**Trestle desk with a glass top and adjustable height**

**Who and why**
- For people who work at home or in a small office, and want a light-looking desk that fits more than one user.
- One furniture retailer takes 1,000 desks a year.

**What is already fixed**
- The top is the retailer's stock sheet: clear toughened glass, 1,500 x 800 x 12 mm, 36 kg, polished edges. It has no holes and can't be worked.

**Use**
- Working height from 710 mm or lower to 790 mm or higher, in steps of 30 mm or finer.
- The height is changed a few times a year by two people, without tools. Nothing may get lost in doing so.
- It carries 20 kg (200 N) of equipment, placed anywhere up to 50 mm from the edges, with no lasting bend or dent.
- The top has no more than 2 mm of free sideways play at any height.
- People sit at either long side. Between the trestles, 650 mm stays clear from the floor to the glass.
- Indoors, on hard floors that must not be marked.

**Delivery**
- Each trestle arrives ready-built, in a carton of 800 x 350 x 800 mm inside.
- One person carries a trestle: 10 kg at most.

**Looks**
- Bright, mirror-like metal under the glass, with no bolt heads in sight.

**Cost**
- Works cost of 200 euros a desk at most, without the glass.

**Who makes it**
- A tube furniture workshop. Its mill takes single tubes, but no finished frames.
- There is no labour for matching parts by hand: any part must go with any other.

## Design

**What a corner load does**

The worst place for the 200 N is a corner, 50 mm in from both edges. I put the trestles 1,040 mm apart and their glass supports 640 mm apart.

- Nearer trestle: 200 x (700 + 520) / 1,040 = 235 N.
- Nearer support on it: 235 x (350 + 320) / 640 = 246 N.
- With a quarter of the glass (88 N) and half of the moving part (14 N), one support point carries 348 N.

The glass has no holes, so it lies loose on eight soft pads. Each post has two arms, level with the top bar and 300 mm over both, with a pad at either end. At worst one pad takes a post's whole load.

**Where the height changes**

| Choice | Option | At the brief's limits | Result |
| --- | --- | --- | --- |
| Moving part | Four telescopic legs in each trestle | Eight settings a desk; splayed feet move outward as they extend | Out |
| | One central column in each trestle | 235 N at 350 mm puts 82 N m into one sleeve, and the bar must be kept from turning | Out |
| | A bar on two posts, sliding in a fixed stand | The same moment becomes 128 N up and down the posts | Chosen |
| Holding | Clamp screws | 348 / (2 x 0.15) = 1,160 N of screw force for each post, on a bright surface | Out |
| | Screw spindles | Stepless, which nobody asked for, and costly for a few uses a year | Out |
| | A cross pin through each post | Four pins, no tools | Chosen |

Each trestle is thus a welded stand and a welded carrier. The carrier weighs about 2.9 kg, so one hand lifts it while the other draws a pin.

**A stand that fits its carton**

Two A-frames stand 540 mm apart, joined by an upper and a lower guide rail. The legs lean 11.4 degrees, and the feet spread 304 mm. That leaves 23 mm for padding on each side of the carton. At 13.5 degrees the feet would spread 352 mm, and not go in. The rails are 700 mm long.

Legs, crossbars and arms are 20 x 20 mm tube, rails and top bars 60 x 20 mm, all with 1.5 mm walls. Walls of 2 mm would add about 2 kg to a trestle, and pass the limit of 10 kg. Stresses are low:

- The posts stand 50 mm outside the frames, and load the lower rail there: 348 x 50 / 1,666 mm³ = 10 MPa.
- The middle crossbar takes about 370 N over 118 mm: 370 x 118 / 4 / 637 mm³ = 17 MPa.

There is no stretcher between the trestles, which keeps the knee space open from both sides.

**Guides that forgive the welding**

Each 25 mm post slides in two plastic collars, 248 mm apart in height. They keep metal off metal and snap into the finished rails, so nothing is machined after welding.

Plated, a post has 0.66 mm of play at the waist of the bore, and the collar 0.06 mm in its seat. At the glass's upper face, at the highest setting, that is 0.72 x (1 + 2 x 172 / 248) = 1.7 mm.

Two posts in four round collars would jam. If welding leaves them 0.3 degrees out of parallel, they are 2.0 mm off at the lower collar, 384 mm below the bar. So one post runs in round collars, and the other in slotted ones that let it float 2 mm each way along the rail. Across the rail there is only the play. It takes up 2 x 0.72 / 248 rad = 0.33 degrees, so there the welding jigs must keep the posts parallel to 0.3. Bores 0.3 mm tighter would take up only 0.19, and some carriers would then fit only some stands.

**Pins that always lie at the same level**

Five holes, 25 mm apart, give 700 to 800 mm. The pin passes through the post just above the lower collar and lies on its flange, whatever the height. A chain of about 370 mm can therefore tie it to an eye under the rail's corner.

The pin is 6 mm thick. Each post wall presses on it 7.4 mm inside the middle of its bearing on the flange: 174 x 7.4 / 21.2 mm³ = 61 MPa, against a yield of 235 MPa.

Going up there is no stop, and a carrier lifts right out. A cone under each post and a funnel in each collar lead it back in.

**Bright metal at the price**

Polished stainless tube would give the look, but the cost limit points to mild steel, plated with nickel and chromium. The same limit favours stock tube and plain pins. Plating asks for vents: every hollow needs a way out at its lowest face as the frames hang upright in the baths.

| Piece | Material | Process | What it asks of the shape |
| --- | --- | --- | --- |
| Guide rail, top bar | S235 box tube | Saw, mill | Seats cut through both walls in one pass; sockets in one wall, weld slots in the other |
| Leg, crossbars | S235 square tube | Mitre saw, drill | One angle for all cuts |
| Arm | S235 square tube | Saw, drill | Square cuts, one length |
| Post | S235 round tube | Saw, drill jig | One drill size |
| Post cap | S235 | Turned from bright tube | One chucking |
| Pin | S235 rod | Saw, turn | Chamfered tip |
| Eye | S235 wire | Bent | Seam welded shut |
| End cap, arm cap | DC01 sheet, 1.5 mm | Blanked | Rounded corners |
| Collars | Acetal | Injection moulded | Bore drafted from its waist to both ends |
| Glide | TPU | Injection moulded | Draft, hollow stem |
| Stop ring | TPU | Injection moulded | Draft, one even wall |

At 8,000 glides, 8,000 collars and 4,000 rings a year, moulds are worth having. Oblong collars couldn't be turned anyway. Chain, pads and glass are bought.

**From tube to desk**

1. Weld the end caps to the rails.
2. On mandrels through the collar seats, weld the legs under the upper rail and the crossbars between the legs. Slide the lower rail in lengthwise over the middle crossbars, weld it, and weld two eyes under it.
3. Cap the top bars, weld on the arms and cap them. Weld the posts into both walls of the bars, in a jig that holds the posts parallel and the arms level, and cap the posts. Weld an eye to each pin.
4. Dress, polish and plate.
5. Snap in the collars, press in the glides, glue the rings under the top bars, stick on the pads.
6. Lower the carriers in, push in the pins, close the chains' end links through the eyes.
7. At the buyer's, stand up both trestles and lay on the glass.

**Check against the brief**

| Target | Verdict |
| --- | --- |
| 710 to 790 mm | Met: 700 to 800 mm |
| Steps of 30 mm or finer | Met: 25 mm |
| No tools, nothing lost | Met: pins on chains |
| 200 N near any edge | Steel parts met by calculation, 61 MPa in a pin that lies as it should, at most 348 x 150 / 770 = 68 MPa in a post and 348 x 112 / 504 = 77 MPa in an arm, at its drain hole; the collar's flange under the pin and the bar's walls around the post are to be tested |
| Play of 2 mm at most | Met as drawn: 1.7 mm at the highest setting, to be measured with the thinnest posts in the widest bores, as 0.12 mm more between them would make it 2 mm |
| 650 mm of knee room | Met: 736 mm between the feet |
| Unmarked floors | To be tested; soft TPU soles |
| Carton | Met: about 720 x 304 x 688 mm over the chain eyes, packed at the lowest setting |
| 10 kg a trestle | Met: 8.9 kg at most |
| Bright metal, no bolts | Met: plated and welded |
| Any part with any other | Not shown yet: along the rails the slotted collars take up 0.3 degrees between the posts, across them the play takes up 0.33 (2 x 0.72 / 248 rad), of which the posts may use 0.3, so a stand's two pairs of seats must be measured, and kept parallel within the rest; to be tested by mixing carriers and stands, as 0.07 mm less play would bring the 0.33 down to 0.3 |
| 200 euros | Not costed; plated mild steel and stock tube serve it, arms and ball-lock pins don't; the desk without its glass must be priced with them before release |

**Weak spots**

- A push along the desk tips the trestles at about (353 x (152 + 150) + 174 x 152) / 788 = 169 N at the highest setting, and a test must show if that is enough. With the glass straight above the posts it would be only 519 x 152 / 788 = 100 N. That is what the arms are for, as the carton limits the spread, and the open knee space rules out a stretcher.
- Nobody should sit on an end edge. Without arms, about 353 x 520 / 230 = 800 N there would lift the glass off the far trestle. The arms raise it to 353 x 670 / 80 = 2,950 N, but the arms would bend sooner, at their drain holes, at 2 x 235 x 504 / 112 - 353 = 1,760 N, and the posts at 2 x 235 x 770 / 150 - 353 = 2,060 N. A bar's lower wall alone would give well before that, so the posts are welded into both walls. In the upper one, four slots filled with weld hold about 90 mm² of the post's end: 235 x 770 / 18.5 / 90 = 109 MPa of shear when the post yields, against 136.
- Without its pins a carrier falls. A soft 22 mm ring around each post, under the top bar, stops it with 25 mm left between bar and rail. With the upper rail 22 mm higher and no rings, only 4 mm would be left at the lowest setting. Between the rings and the collars fingers can still be caught, so the glass comes off first, and fingers stay clear. Care alone doesn't settle this: a guard around that gap, or a catch that holds a carrier without its pins, has still to be designed.
- Friction alone keeps the pins in. A pin whose eye is turned flat and pushed in as far as the post bears on one side, and would yield at an estimated 700 N. The eye belongs just outside the collar. Ball-lock pins, with round heads small enough to clear the rail, must replace the plain ones, after a load test and a price.
- At about 1,000 N a pin would press a slight lasting dent into the collar's flange; this is an estimate, to be tested.

The model that follows still has the plain pins, and neither guard nor catch. Its release waits for the ball-lock pins, for a guard or catch, for the price, and for all the tests named here.

design.py (build123d, millimetres) builds the pieces and their assembly, and ends with product, the parts list, where each made piece names the folder of its shop programs.

FILE: design.py
"""Glass desk on two chrome-plated trestles whose height is set by chained pins."""
from math import atan2, cos, degrees, radians, sin, tan

from build123d import *


# Top
GLASS_L, GLASS_W, GLASS_T = 1500, 800, 12
GLASS_ARRIS = 1
HEIGHT = 800  # at the highest setting
PAD_L, PAD_W, PAD_T, PAD_R = 50, 20, 2, 2  # clear self-adhesive pads at the ends of the arms
TRESTLE_X = 520

# Stock tube
WALL = 1.5
CORNER_R = 2
RAIL_W, RAIL_H, RAIL_L = 60, 20, 700  # rails and top bars, over their caps
SQUARE = 20  # legs, crossbars and arms
CAP_T = 1.5
DRAIN_D = 5  # vents for welding and plating; stands and carriers hang upright in the baths
DRAIN_X, DRAIN_IN = 20, 8  # at both ends of the underside of every level tube
VENT_DOWN = 10  # from the top of a leg or post

# Stand: heights of the tubes' centre lines
UPPER_Z, LOWER_Z, BOTTOM_Z = 630, 382, 107
FRAME_Y = 270
LEAN = 11.4
LEG_TOP_X = 17

# Collars: plastic bushes that snap into the plated rails
SEAT_D, SEAT_PLAY = 31, 0.1
FLANGE_D, FLANGE_T, FLANGE_R = 44, 3, 1
GUIDE_D, BORE_DRAFT = 25.7, 0.6  # at the bore's waist; it widens to both ends
SLOT = 4  # one post of each carrier floats along the rail, for the scatter of welding
MOUTH_D = 33.5  # a funnel that leads the post in
TAIL, TAIL_LEAD = 3, 0.5  # under the rail
FINGER_W, FINGER_L, SLIT = 8, 18, 1.5
BARB, BARB_L, BARB_SLOPE = 0.6, 2, 20
BARB_PLAY = 0.6  # under the rail, so that the barbs catch on the tallest stock tube

# Posts
POST_D, POST_L, POST_Y = 25, 500, 320
POST_WALL = 2
SOCKET_D = 25.2  # in the top bar's lower wall
PLUG_L, PLUG_W, PLUG_R = 12, 3, 11  # slots in its upper wall, filled with weld onto the post's end and dressed flat
ARM_SPAN = 300  # over the two arms at each post, with their caps
RING_D, RING_BORE, RING_H = 42, 34, 22  # soft stops under the top bar, which clear its welds and keep 25 mm free for fingers
HOLE_D, HOLE_PITCH, HOLES = 6.5, 25, 5
LIFT_OUT = 400  # nothing stops the posts at the top: a carrier lifts right out
NOSE_D, NOSE_H = 15, 3  # a shallow cone under the post finds the lower collar's mouth
SPIGOT_D, SPIGOT_L, NOSE_BORE = 20.7, 3, 13

# Pins, eyes and chains
PIN_D, PIN_L, PIN_TIP = 6, 54, 1
PIN_PULL = 50  # far enough to clear the post
EYE_L, EYE_W, EYE_WIRE = 20, 11, 3
EYE_GAP = 0.2  # where the wire's ends meet before they are welded shut
ANCHOR_Y = 348  # the eyes under the lower rails' inner corners
LINK_L, LINK_W, LINK_WIRE, LINKS = 18, 9, 1.6, 25
LINK_PLAY = 0.1

# Glides
SOLE_T = 2
STEM_W, STEM_H, STEM_R = 16.4, 16, 2
CORE_W, FLOOR_R = 12.2, 0.8  # the stem's hollow
RIB_W, RIB_Y, RIB_LEAD = 1.2, 4.5, 3
RIB_GRIP = 0.6  # over the leg's bore: twice what tube and moulding scatter
DRAFT = 1

# Worked out
SLOPE = tan(radians(LEAN))
TUBE_L = RAIL_L - 2 * CAP_T
ARM_L = (ARM_SPAN - RAIL_W) / 2 - CAP_T
BAR_Z = HEIGHT - GLASS_T - PAD_T - RAIL_H / 2
MIDDLE_Z = LOWER_Z - (RAIL_H + SQUARE) / 2
LEG_TOP_Z = UPPER_Z - RAIL_H / 2
LEG_L = (LEG_TOP_Z - SOLE_T) / cos(radians(LEAN))
POST_Z = BAR_Z + RAIL_H / 2 - WALL - POST_L
PIN_Z = LOWER_Z + RAIL_H / 2 + FLANGE_T + PIN_D / 2
PIN_X = FLANGE_R - FLANGE_D / 2  # the pin's butt, when its eye meets the collar
STROKE = (HOLES - 1) * HOLE_PITCH
DROP = BAR_Z - UPPER_Z - RAIL_H - FLANGE_T - RING_H  # until the rings of a carrier without pins land on the collars
POST_HOLES = [PIN_Z - (HOLE_D - PIN_D) / 2 - POST_Z + k * HOLE_PITCH for k in range(HOLES)]
POST_VENT = POST_L - VENT_DOWN  # inside the top bar
DRAINS = [(s * DRAIN_X, s * (TUBE_L / 2 - DRAIN_IN)) for s in (-1, 1)]
SEATS = [(0, -POST_Y), (0, POST_Y)]
SEAT_SLOTS = (0, SLOT)
SLEEVE_L = RAIL_H + TAIL
# In the leg's inner wall: one under the end of each crossbar, and one in the crotch
LEG_VENTS = [(z - SOLE_T) / cos(radians(LEAN)) + SLOPE * SQUARE / 2 for z in (BOTTOM_Z, MIDDLE_Z)] + [LEG_L - VENT_DOWN]
ANCHOR_X, ANCHOR_Z = RAIL_W / 2, LOWER_Z - (RAIL_H + EYE_WIRE) / 2
ON_BASE = (Align.CENTER, Align.CENTER, Align.MIN)


def leg_x(z):
    """From the trestle's middle to a leg's centre line."""
    return LEG_TOP_X + (LEG_TOP_Z - z) * SLOPE


def crossbar_length(z):
    return 2 * leg_x(z) - SQUARE / cos(radians(LEAN))


def crossbar_drains(z):
    return [(s * (crossbar_length(z) / 2 - DRAIN_IN), 0) for s in (-1, 1)]


def oblong(diameter, slot):
    """A circle, drawn out along the rail by slot."""
    return SlotOverall(diameter + slot, diameter, rotation=90)


def box_section(width, height):
    with BuildSketch() as section:
        RectangleRounded(width, height, CORNER_R)
        RectangleRounded(width - 2 * WALL, height - 2 * WALL, CORNER_R - WALL, mode=Mode.SUBTRACT)
    return section.sketch


def mitre(z):
    """A level plane, as a leg sees it."""
    return Plane((0, 0, z), x_dir=(1, 0, -SLOPE), z_dir=(SLOPE, 0, 1))


def make_glass_top():
    with BuildPart() as glass:
        Box(GLASS_L, GLASS_W, GLASS_T, align=ON_BASE)
        chamfer(glass.edges(), GLASS_ARRIS)
    return glass.part


def make_pad():
    with BuildPart() as pad:
        with BuildSketch():
            RectangleRounded(PAD_L, PAD_W, PAD_R)
        extrude(amount=PAD_T)
    return pad.part


def make_rail_tube():
    """The drained tube that rails and top bars start from."""
    with BuildPart() as tube:
        with BuildSketch(Plane.XZ):
            add(box_section(RAIL_W, RAIL_H))
        extrude(amount=TUBE_L / 2, both=True)
        with BuildSketch(), Locations(*DRAINS):
            Circle(DRAIN_D / 2)
        extrude(amount=-RAIL_H, mode=Mode.SUBTRACT)
    return tube.part


def make_guide_rail():
    with BuildPart() as rail:
        add(make_rail_tube())
        with BuildSketch():
            for seat, slot in zip(SEATS, SEAT_SLOTS):
                with Locations(seat):
                    oblong(SEAT_D, slot)
        extrude(amount=RAIL_H, both=True, mode=Mode.SUBTRACT)
    return rail.part


def make_top_bar():
    with BuildPart() as bar:
        add(make_rail_tube())
        with BuildSketch(), Locations(*SEATS):
            Circle(SOCKET_D / 2)
        extrude(amount=-RAIL_H, mode=Mode.SUBTRACT)
        with BuildSketch(), Locations(*SEATS), PolarLocations(PLUG_R, 4):
            SlotOverall(PLUG_L, PLUG_W, rotation=90)
        extrude(amount=RAIL_H, mode=Mode.SUBTRACT)
    return bar.part


def make_end_cap():
    with BuildPart() as cap:
        with BuildSketch():
            RectangleRounded(RAIL_W, RAIL_H, CORNER_R)
        extrude(amount=CAP_T)
    return cap.part


def make_arm():
    with BuildPart() as arm:
        with BuildSketch(Plane.YZ):
            add(box_section(SQUARE, SQUARE))
        extrude(amount=ARM_L / 2, both=True)
        with BuildSketch(), Locations(*[(s * (ARM_L / 2 - DRAIN_IN), 0) for s in (-1, 1)]):
            Circle(DRAIN_D / 2)
        extrude(amount=-SQUARE, mode=Mode.SUBTRACT)
    return arm.part


def make_arm_cap():
    with BuildPart() as cap:
        with BuildSketch():
            RectangleRounded(SQUARE, SQUARE, CORNER_R)
        extrude(amount=CAP_T)
    return cap.part


def collar_bore(slot):
    ends = GUIDE_D + SLEEVE_L * tan(radians(BORE_DRAFT))
    with BuildPart() as bore:
        for z, diameter in ((-SLEEVE_L, ends), (-SLEEVE_L / 2, GUIDE_D), (0, ends), (FLANGE_T, MOUTH_D)):
            with BuildSketch(Plane.XY.offset(z)):
                oblong(diameter, slot)
        loft(ruled=True)
    return bore.part


def make_collar(slot):
    """A flanged bush whose flange lies on the rail at z = 0. Two barbed fingers catch under the rail, and the post locks them."""
    sleeve = SEAT_D - SEAT_PLAY
    with BuildPart() as collar:
        Cylinder(FLANGE_D / 2, FLANGE_T, align=ON_BASE)
        fillet(collar.edges().sort_by(Axis.Z)[-1], FLANGE_R)
        with BuildSketch():
            oblong(sleeve, slot)
        extrude(amount=-SLEEVE_L)
        chamfer(collar.edges().group_by(Axis.Z)[0], TAIL_LEAD)
        with BuildPart():
            with BuildSketch(Plane.XY.offset(-RAIL_H - BARB_PLAY)):
                oblong(sleeve + 2 * BARB, slot)
            extrude(amount=-BARB_L, taper=BARB_SLOPE)
            Box(FLANGE_D, FINGER_W, 2 * SLEEVE_L, mode=Mode.INTERSECT)
        add(collar_bore(slot), mode=Mode.SUBTRACT)
        with Locations((0, 0, -SLEEVE_L)), GridLocations(0, FINGER_W + SLIT, 1, 2):
            Box(FLANGE_D, SLIT, FINGER_L, align=ON_BASE, mode=Mode.SUBTRACT)
    return collar.part


def make_guide_collar():
    return make_collar(0)


def make_slotted_collar():
    return make_collar(SLOT)


def make_leg():
    with BuildPart() as leg:
        with BuildSketch(Plane.XY.offset(-SQUARE)):
            add(box_section(SQUARE, SQUARE))
        extrude(amount=LEG_L + 2 * SQUARE)
        split(bisect_by=mitre(0), keep=Keep.TOP)
        split(bisect_by=mitre(LEG_L), keep=Keep.BOTTOM)
        with BuildSketch(Plane.YZ), Locations(*[(0, z) for z in LEG_VENTS]):
            Circle(DRAIN_D / 2)
        extrude(amount=-SQUARE, mode=Mode.SUBTRACT)
    return leg.part


def make_crossbar(z):
    with BuildPart() as bar:
        with BuildSketch(Plane.YZ):
            add(box_section(SQUARE, SQUARE))
        extrude(amount=crossbar_length(z), both=True)
        for side in (-1, 1):
            split(bisect_by=Plane((side * crossbar_length(z) / 2, 0, 0), z_dir=(side, 0, SLOPE)), keep=Keep.BOTTOM)
        with BuildSketch(), Locations(*crossbar_drains(z)):
            Circle(DRAIN_D / 2)
        extrude(amount=-SQUARE, mode=Mode.SUBTRACT)
    return bar.part


def make_middle_crossbar():
    return make_crossbar(MIDDLE_Z)


def make_bottom_crossbar():
    return make_crossbar(BOTTOM_Z)


def make_glide():
    """A slanted sole with a hollow stem, whose elastic ribs are squeezed in the 17 mm bore of the 20 x 20 x 1.5 tube."""
    crest = (SQUARE + RIB_GRIP) / 2 - WALL
    root = STEM_W / 2 - 1
    with BuildPart() as glide:
        with BuildSketch(Plane.XY.offset(-SOLE_T)):
            RectangleRounded(STEM_W, STEM_W, STEM_R)
        extrude(amount=STEM_H + SOLE_T, taper=DRAFT)
        with BuildPart(mode=Mode.PRIVATE) as rib:
            with BuildSketch(Plane.XZ):
                Polygon((root, -SOLE_T), (crest, -SOLE_T), (crest, STEM_H - RIB_LEAD), (root, STEM_H), align=None)
            extrude(amount=RIB_W / 2, both=True)
            with BuildSketch(Plane.YZ.offset(root)), Locations((0, (STEM_H - SOLE_T) / 2)):
                Trapezoid(RIB_W, STEM_H + SOLE_T, 90 - DRAFT)
            extrude(amount=crest - root, mode=Mode.INTERSECT)
        with PolarLocations(0, 4), Locations((0, -RIB_Y), (0, RIB_Y)):
            add(rib.part)
        with BuildSketch(Plane.XY.offset(-SOLE_T)):
            RectangleRounded(CORE_W, CORE_W, STEM_R / 2)
        extrude(amount=STEM_H + SOLE_T, taper=-DRAFT, mode=Mode.SUBTRACT)
        split(bisect_by=mitre(0), keep=Keep.TOP)
        with BuildSketch(mitre(0)):
            RectangleRounded(SQUARE / cos(radians(LEAN)), SQUARE, CORNER_R)
        extrude(amount=SOLE_T / cos(radians(LEAN)), dir=(0, 0, -1))
        floor = glide.faces().filter_by(mitre(0)).sort_by_distance((0, 0, 0))[0]
        fillet(floor.edges(), FLOOR_R)
    return glide.part


def make_post():
    with BuildPart() as post:
        with BuildSketch():
            Circle(POST_D / 2)
            Circle(POST_D / 2 - POST_WALL, mode=Mode.SUBTRACT)
        extrude(amount=POST_L)
        with BuildSketch(Plane.YZ), Locations(*[(0, z) for z in (*POST_HOLES, POST_VENT)]):
            Circle(HOLE_D / 2)
        extrude(amount=POST_D, both=True, mode=Mode.SUBTRACT)
    return post.part


def make_post_cap():
    """Centred in the post's lower end, which is at z = 0; the plating baths run out through its bore."""
    with BuildPart() as cap:
        with BuildSketch(Plane.XZ):
            Polygon((NOSE_BORE / 2, -CAP_T - NOSE_H), (NOSE_D / 2, -CAP_T - NOSE_H), (POST_D / 2, -CAP_T), (POST_D / 2, 0),
                    (SPIGOT_D / 2, 0), (SPIGOT_D / 2, SPIGOT_L), (NOSE_BORE / 2, SPIGOT_L), align=None)
        revolve(axis=Axis.Z)
    return cap.part


def make_stop_ring():
    """A soft ring around the post, glued under the top bar at z = 0."""
    flare = RING_H * tan(radians(DRAFT))
    with BuildPart() as ring:
        with BuildSketch(Plane.XZ):
            Polygon((RING_BORE / 2 - flare, -RING_H), (RING_D / 2 - flare, -RING_H), (RING_D / 2, 0), (RING_BORE / 2, 0), align=None)
        revolve(axis=Axis.Z)
    return ring.part


def make_pin():
    with BuildPart() as pin:
        Cylinder(PIN_D / 2, PIN_L, align=ON_BASE)
        chamfer(pin.edges().sort_by(Axis.Z)[-1], PIN_TIP)
    return pin.part


def make_oval(length, width, wire):
    """A ring of wire, lying along x."""
    with BuildPart() as oval:
        with BuildSketch(mode=Mode.PRIVATE) as centre_line:
            SlotOverall(length - wire, width - wire)
        with BuildSketch(Plane.YZ), Locations(((width - wire) / 2, 0)):
            Circle(wire / 2)
        sweep(path=centre_line.wire())
    return oval.part


def make_eye():
    with BuildPart() as eye:
        add(make_oval(EYE_L, EYE_W, EYE_WIRE))
        with Locations((0, EYE_W / 2)):
            Box(EYE_GAP, EYE_W, EYE_W, mode=Mode.SUBTRACT)
    return eye.part


def make_chain_link():
    return make_oval(LINK_L, LINK_W, LINK_WIRE)


def solve(rising, low, high):
    """Where a rising function passes zero."""
    for _ in range(40):
        middle = (low + high) / 2
        low, high = (middle, high) if rising(middle) < 0 else (low, middle)
    return middle


def hang_chain(start, end):
    """The places of the links of a chain that hangs from two eye wires, and the points where they bear on each other."""
    flat = Vector(end.X - start.X, end.Y - start.Y)
    first_across = abs(flat.X) > abs(flat.Y)  # every other link lies across the plane of the loop
    across = [(k % 2 == 0) == first_across for k in range(LINKS)]
    outer, inner = LINK_L - LINK_WIRE, LINK_L - 3 * LINK_WIRE - 2 * LINK_PLAY
    pitches = [outer if a else inner for a in across]
    lift = Vector(0, 0, (EYE_WIRE + LINK_WIRE) / 2 + LINK_PLAY - (outer - pitches[0]) / 2)

    def slants(pull):
        lowest = solve(lambda n: end.Z - start.Z - sum(p * sin(atan2(k - n, pull)) for k, p in enumerate(pitches)), 0, LINKS)
        return [atan2(k - lowest, pull) for k in range(LINKS)]

    pull = solve(lambda t: sum(p * cos(a) for p, a in zip(pitches, slants(t))) - flat.length, 0, LINKS)
    places, bearings = [], [start + lift]
    for pitch, slant, turned in zip(pitches, slants(pull), across):
        way = Rot(0, 0, degrees(atan2(flat.Y, flat.X))) * Rot(0, -degrees(slant), 0)
        step = way.x_axis.direction * pitch
        places.append(Pos(bearings[-1] + step / 2) * way * Rot(0 if turned else 90, 0, 0))
        bearings.append(bearings[-1] + step)
    return places, bearings


if __name__ == "__main__":
    glass, pad, bar, rail, end_cap = make_glass_top(), make_pad(), make_top_bar(), make_guide_rail(), make_end_cap()
    leg, glide, middle, bottom = make_leg(), make_glide(), make_middle_crossbar(), make_bottom_crossbar()
    collar, slotted_collar = make_guide_collar(), make_slotted_collar()
    post, post_cap, pin, eye, link = make_post(), make_post_cap(), make_pin(), make_eye(), make_chain_link()
    arm, arm_cap, stop_ring = make_arm(), make_arm_cap(), make_stop_ring()

    # The right trestle is the left one turned half round; all pins go in from the left
    ENDS = (-1, 1)
    trestles = [Pos(-TRESTLE_X, 0, 0), Pos(TRESTLE_X, 0, 0) * Rot(0, 0, 180)]
    frames = [t * Pos(0, end * FRAME_Y, 0) for t in trestles for end in ENDS]
    feet = [f * Rot(0, 0, turn) * Pos(leg_x(SOLE_T), 0, SOLE_T) * Rot(0, -LEAN, 0) for f in frames for turn in (0, 180)]
    rails = [t * Pos(0, 0, z) for t in trestles for z in (UPPER_Z, LOWER_Z)]
    bars = [t * Pos(0, 0, BAR_Z) for t in trestles]
    posts = [Pos(side * TRESTLE_X, end * POST_Y, 0) for side in ENDS for end in ENDS]
    arms = [p * Pos(side * (RAIL_W + ARM_L) / 2, 0, BAR_Z) for p in posts for side in ENDS]
    arm_ends = [p * Pos(side * (RAIL_W / 2 + ARM_L), 0, BAR_Z) * Rot(0, 90 * side, 0) for p in posts for side in ENDS]
    ends = [t * Rot(-90 * end, 0, 0) * Pos(0, 0, TUBE_L / 2) for t in rails + bars for end in ENDS]
    anchors = [Pos(side * (TRESTLE_X - ANCHOR_X), end * ANCHOR_Y, ANCHOR_Z) * Rot(0, 0, -90 * side) for side in ENDS for end in ENDS]
    pin_eyes = [p * Pos(PIN_X - EYE_L / 2, 0, PIN_Z) for p in posts]
    chains = [hang_chain(e.position - Vector(EYE_L - EYE_W, 0, EYE_W - EYE_WIRE) / 2, a.position + Vector(0, end * (EYE_L - EYE_WIRE) / 2))
              for e, a, end in zip(pin_eyes, anchors, 2 * ENDS)]

    assembly = Compound(children=[
        *[place * rail for place in rails],  # Guide rail
        *[place * Pos(*SEATS[0], RAIL_H / 2) * collar for place in rails],  # Guide collar
        *[place * Pos(*SEATS[1], RAIL_H / 2) * slotted_collar for place in rails],  # Slotted collar
        *[place * leg for place in feet],  # Leg
        *[place * glide for place in feet],  # Glide
        *[place * Pos(0, 0, MIDDLE_Z) * middle for place in frames],  # Middle crossbar
        *[place * Pos(0, 0, BOTTOM_Z) * bottom for place in frames],  # Bottom crossbar
        *[place * bar for place in bars],  # Top bar
        *[place * end_cap for place in ends],  # End cap
        *[place * Pos(0, 0, POST_Z) * post for place in posts],  # Post
        *[place * Pos(0, 0, POST_Z) * post_cap for place in posts],  # Post cap
        *[place * Pos(PIN_X, 0, PIN_Z) * Rot(0, 90, 0) * pin for place in posts],  # Pin
        *[place * Rot(90, 0, 0) * eye for place in pin_eyes],  # Eye
        *[place * eye for place in anchors],  # Eye
        *[place * link for places, _ in chains for place in places],  # Chain link
        *[place * arm for place in arms],  # Arm
        *[place * arm_cap for place in arm_ends],  # Arm cap
        *[place * Pos(0, 0, BAR_Z - RAIL_H / 2) * stop_ring for place in posts],  # Stop ring
        *[place * Pos(side * (ARM_SPAN - PAD_L) / 2, 0, BAR_Z + RAIL_H / 2) * pad for place in posts for side in ENDS],  # Pad
        Pos(0, 0, HEIGHT - GLASS_T) * glass,  # Glass top-1
    ])

    UP, DOWN, LEFT, FRONT = [0, 0, 1], [0, 0, -1], [-1, 0, 0], [0, -1, 0]
    SIDES = ("left", "right")
    FOLD = LINKS // 2 + 1  # links from the pin down to the bottom of the loop

    def copies(piece, group, size):
        """The names of the copies in a group: the second group of four legs is Leg-5 to Leg-8."""
        return [f"{piece}-{group * size + k + 1}" for k in range(size)]

    def put(names, way, travel):
        return {"put": names, "from": list(way), "travel": travel}

    def caps_on(tube):
        return [put([f"End cap-{k + 1}"], ends[k].z_axis.direction, 20) for k in (2 * tube, 2 * tube + 1)]

    links = [copies("Chain link", k, LINKS) for k in range(4)]

    # TIG welds, dressed and polished before plating; laps are sealed all round, so that they trap no acid
    # Stands are welded on mandrels through the seats, and carriers in a jig that holds their posts parallel
    welds = [(f"End cap-{k + 1}", f"Guide rail-{k // 2 + 1}") for k in range(8)]
    welds += [(f"End cap-{k + 9}", f"Top bar-{k // 2 + 1}") for k in range(4)]
    welds += [(f"Arm-{k + 1}", f"Top bar-{k // 4 + 1}") for k in range(8)]
    welds += [(f"Arm cap-{k + 1}", f"Arm-{k + 1}") for k in range(8)]
    for k in range(8):
        welds += [(f"Leg-{k + 1}", other) for other in (f"Guide rail-{k // 4 * 2 + 1}", f"Middle crossbar-{k // 2 + 1}", f"Bottom crossbar-{k // 2 + 1}")]
    for k in range(4):
        lower_rail = f"Guide rail-{k // 2 * 2 + 2}"
        welds += [(f"Middle crossbar-{k + 1}", lower_rail), (f"Eye-{k + 5}", lower_rail), (f"Eye-{k + 1}", f"Pin-{k + 1}"),
                  (f"Post-{k + 1}", f"Top bar-{k // 2 + 1}"), (f"Post cap-{k + 1}", f"Post-{k + 1}")]

    order = []

    for t, side in enumerate(SIDES):
        upper, lower = ([{"put": [f"Guide rail-{r + 1}"]}, *caps_on(r)] for r in (2 * t, 2 * t + 1))
        order += [
            {"group": f"{side} lower rail", "steps": lower},
            {"group": f"{side} stand", "steps": [
                *upper, put(copies("Leg", t, 4), DOWN, 40),
                put(copies("Middle crossbar", t, 2), DOWN, MIDDLE_Z), put(copies("Bottom crossbar", t, 2), DOWN, BOTTOM_Z),
                put([f"@{side} lower rail"], FRONT, RAIL_L), put(copies("Eye", t + 2, 2), DOWN, 20),
                put(copies("Guide collar", t, 2) + copies("Slotted collar", t, 2), UP, 40),
                *[put([f"Glide-{k + 1}"], -feet[k].z_axis.direction, 30) for k in range(4 * t, 4 * t + 4)]]},
            {"group": f"{side} carrier", "steps": [
                {"put": [f"Top bar-{t + 1}"]}, *caps_on(t + 4),
                *[put(copies(piece, t, 4)[n::2], (way, 0, 0), 20) for piece in ("Arm", "Arm cap") for n, way in enumerate(ENDS)],
                put(copies("Post", t, 2), DOWN, 40), put(copies("Post cap", t, 2), DOWN, 20),
                put(copies("Stop ring", t, 2), DOWN, POST_L), put(copies("Pad", t, 4), UP, 20)]},
            put([f"@{side} stand"], UP, 100), put([f"@{side} carrier"], UP, POST_L)]
        for k in (2 * t, 2 * t + 1):
            order += [{"group": f"pin {k + 1}", "steps": [{"put": [f"Pin-{k + 1}"]}, put([f"Eye-{k + 1}"], LEFT, 20)]},
                      put([f"@pin {k + 1}"], LEFT, 70),
                      # A chain comes as one length, and only its two end links are opened and closed through the eyes
                      *[{"put": links[k][n::2], "in_place": "opened"} for n in (0, 1)]]
    order.append(put(["Glass top-1"], UP, 100))

    def pins(pull):
        return {f"pin {k}": pull for k in range(1, 5)}

    TUBE, SHEET = {"material": "mild steel S235", "finish": "chrome"}, {"material": "steel DC01", "finish": "chrome"}
    BUSH = {"material": "acetal (POM)", "finish": "black plastic"}
    product = {
        "name": "Glass desk on height-adjustable trestles",
        "yearly": 1000,
        "pieces": {
            "Guide rail": {"folder": "guide_rail", **TUBE},
            "Guide collar": {"folder": "guide_collar", **BUSH},
            "Slotted collar": {"folder": "slotted_collar", **BUSH},
            "Leg": {"folder": "leg", **TUBE},
            "Middle crossbar": {"folder": "middle_crossbar", **TUBE},
            "Bottom crossbar": {"folder": "bottom_crossbar", **TUBE},
            "Top bar": {"folder": "top_bar", **TUBE},
            "Post": {"folder": "post", **TUBE},
            "Pin": {"folder": "pin", **TUBE},
            "Eye": {"folder": "eye", **TUBE},
            "End cap": {"folder": "end_cap", **SHEET},
            "Arm": {"folder": "arm", **TUBE},
            "Arm cap": {"folder": "arm_cap", **SHEET},
            "Post cap": {"folder": "post_cap", **TUBE},
            "Glide": {"folder": "glide", "material": "TPU", "finish": "light grey plastic"},
            "Stop ring": {"folder": "stop_ring", "material": "TPU", "finish": "black plastic"},
            "Chain link": {"bought": "link of chrome-plated oval chain 1.6 x 18 x 9", "material": "steel", "finish": "chrome", "grams": 0.6},
            "Pad": {"bought": "self-adhesive polyurethane bumper pad 50 x 20 x 2", "material": "TPU", "finish": "clear", "grams": 2.4},
            "Glass top": {"bought": "toughened glass 1500 x 800 x 12, polished edges", "material": "glass", "finish": "clear", "grams": 36000},
        },
        "bodies": {
            "stands": [],
            "top": [*copies("Top bar", 0, 2), *copies("End cap", 2, 4), *copies("Arm", 0, 8), *copies("Arm cap", 0, 8), *copies("Post", 0, 4),
                    *copies("Post cap", 0, 4), *copies("Stop ring", 0, 4), *copies("Pad", 0, 8), "Glass top-1"],
            **{f"pin {k}": [f"Pin-{k}", f"Eye-{k}"] for k in range(1, 5)},
            **{f"pin strand {k + 1}": chain[:FOLD] for k, chain in enumerate(links)},
            **{f"rail strand {k + 1}": chain[FOLD:] for k, chain in enumerate(links)},
        },
        "joins": [
            *[[a, b, "weld"] for a, b in welds],
            *[[f"{bush}-{k}", f"Guide rail-{k}", "snap"] for bush in ("Guide collar", "Slotted collar") for k in range(1, 5)],
            *[[f"Glide-{k}", f"Leg-{k}", "press"] for k in range(1, 9)],
            *[[f"Stop ring-{k + 1}", f"Top bar-{k // 2 + 1}", "glue"] for k in range(4)],
            *[[f"Pad-{k + 1}", f"Arm-{k + 1}", "glue"] for k in range(8)],
            *[["Glass top-1", name, "rests"] for name in copies("Pad", 0, 8)],
            *[[a, b, "linked"] for chain in links for strand in (chain[:FOLD], chain[FOLD:]) for a, b in zip(strand, strand[1:])],
        ],

        "joints": [
            *[{"name": f"pin {k + 1}", "type": "slide", "on": "stands", "moves": f"pin {k + 1}", "at": list((place * Pos(0, 0, PIN_Z)).position),
               "axis": LEFT, "range": [0, PIN_PULL], "comes_out": True} for k, place in enumerate(posts)],
            {"name": "height", "type": "slide", "on": "stands", "moves": "top", "at": [-TRESTLE_X, -POST_Y, UPPER_Z], "axis": UP,
             "range": [-DROP, LIFT_OUT], "after": pins(PIN_PULL), "comes_out": True, "holds_by": ["Pin-1", "Post-1"]},
            *[{"name": f"swing {k + 1}", "type": "hinge", "on": "stands", "moves": f"rail strand {k + 1}", "at": list(bearings[-1]),
               "axis": FRONT, "slack": True} for k, (_, bearings) in enumerate(chains)],
            *[{"name": f"fold {k + 1}", "type": "hinge", "on": f"rail strand {k + 1}", "moves": f"pin strand {k + 1}", "at": list(bearings[FOLD]),
               "axis": FRONT, "slack": True} for k, (_, bearings) in enumerate(chains)],
        ],
        "loops": [{"between": [f"pin strand {k + 1}", f"pin {k + 1}"], "at": list(bearings[0]), "axis": FRONT} for k, (_, bearings) in enumerate(chains)],
        "stops": [{"joint": "height", "at": -DROP, "between": ["Stop ring-1", "Guide collar-1"]}],
        "order": order,
        "show": [step for z in (-STROKE, 0) for step in (
            {"move": pins(PIN_PULL), "seconds": 0.8}, {"move": {"height": z}, "seconds": 1.5}, {"move": pins(0), "seconds": 0.8})],
        "carries": [{"on": ["Glass top-1"], "newtons": 200}],
        "spec": {"size": [GLASS_L, GLASS_W, HEIGHT], "grams": 53700,
                 "loads": [{"on": "Glass top-1", "newtons": 200, "way": DOWN, "at": [GLASS_L / 2 - 50, 0, HEIGHT]},
                           {"on": "Glass top-1", "newtons": 200, "way": DOWN, "at": [0, 50 - GLASS_W / 2, HEIGHT]}]},
    }
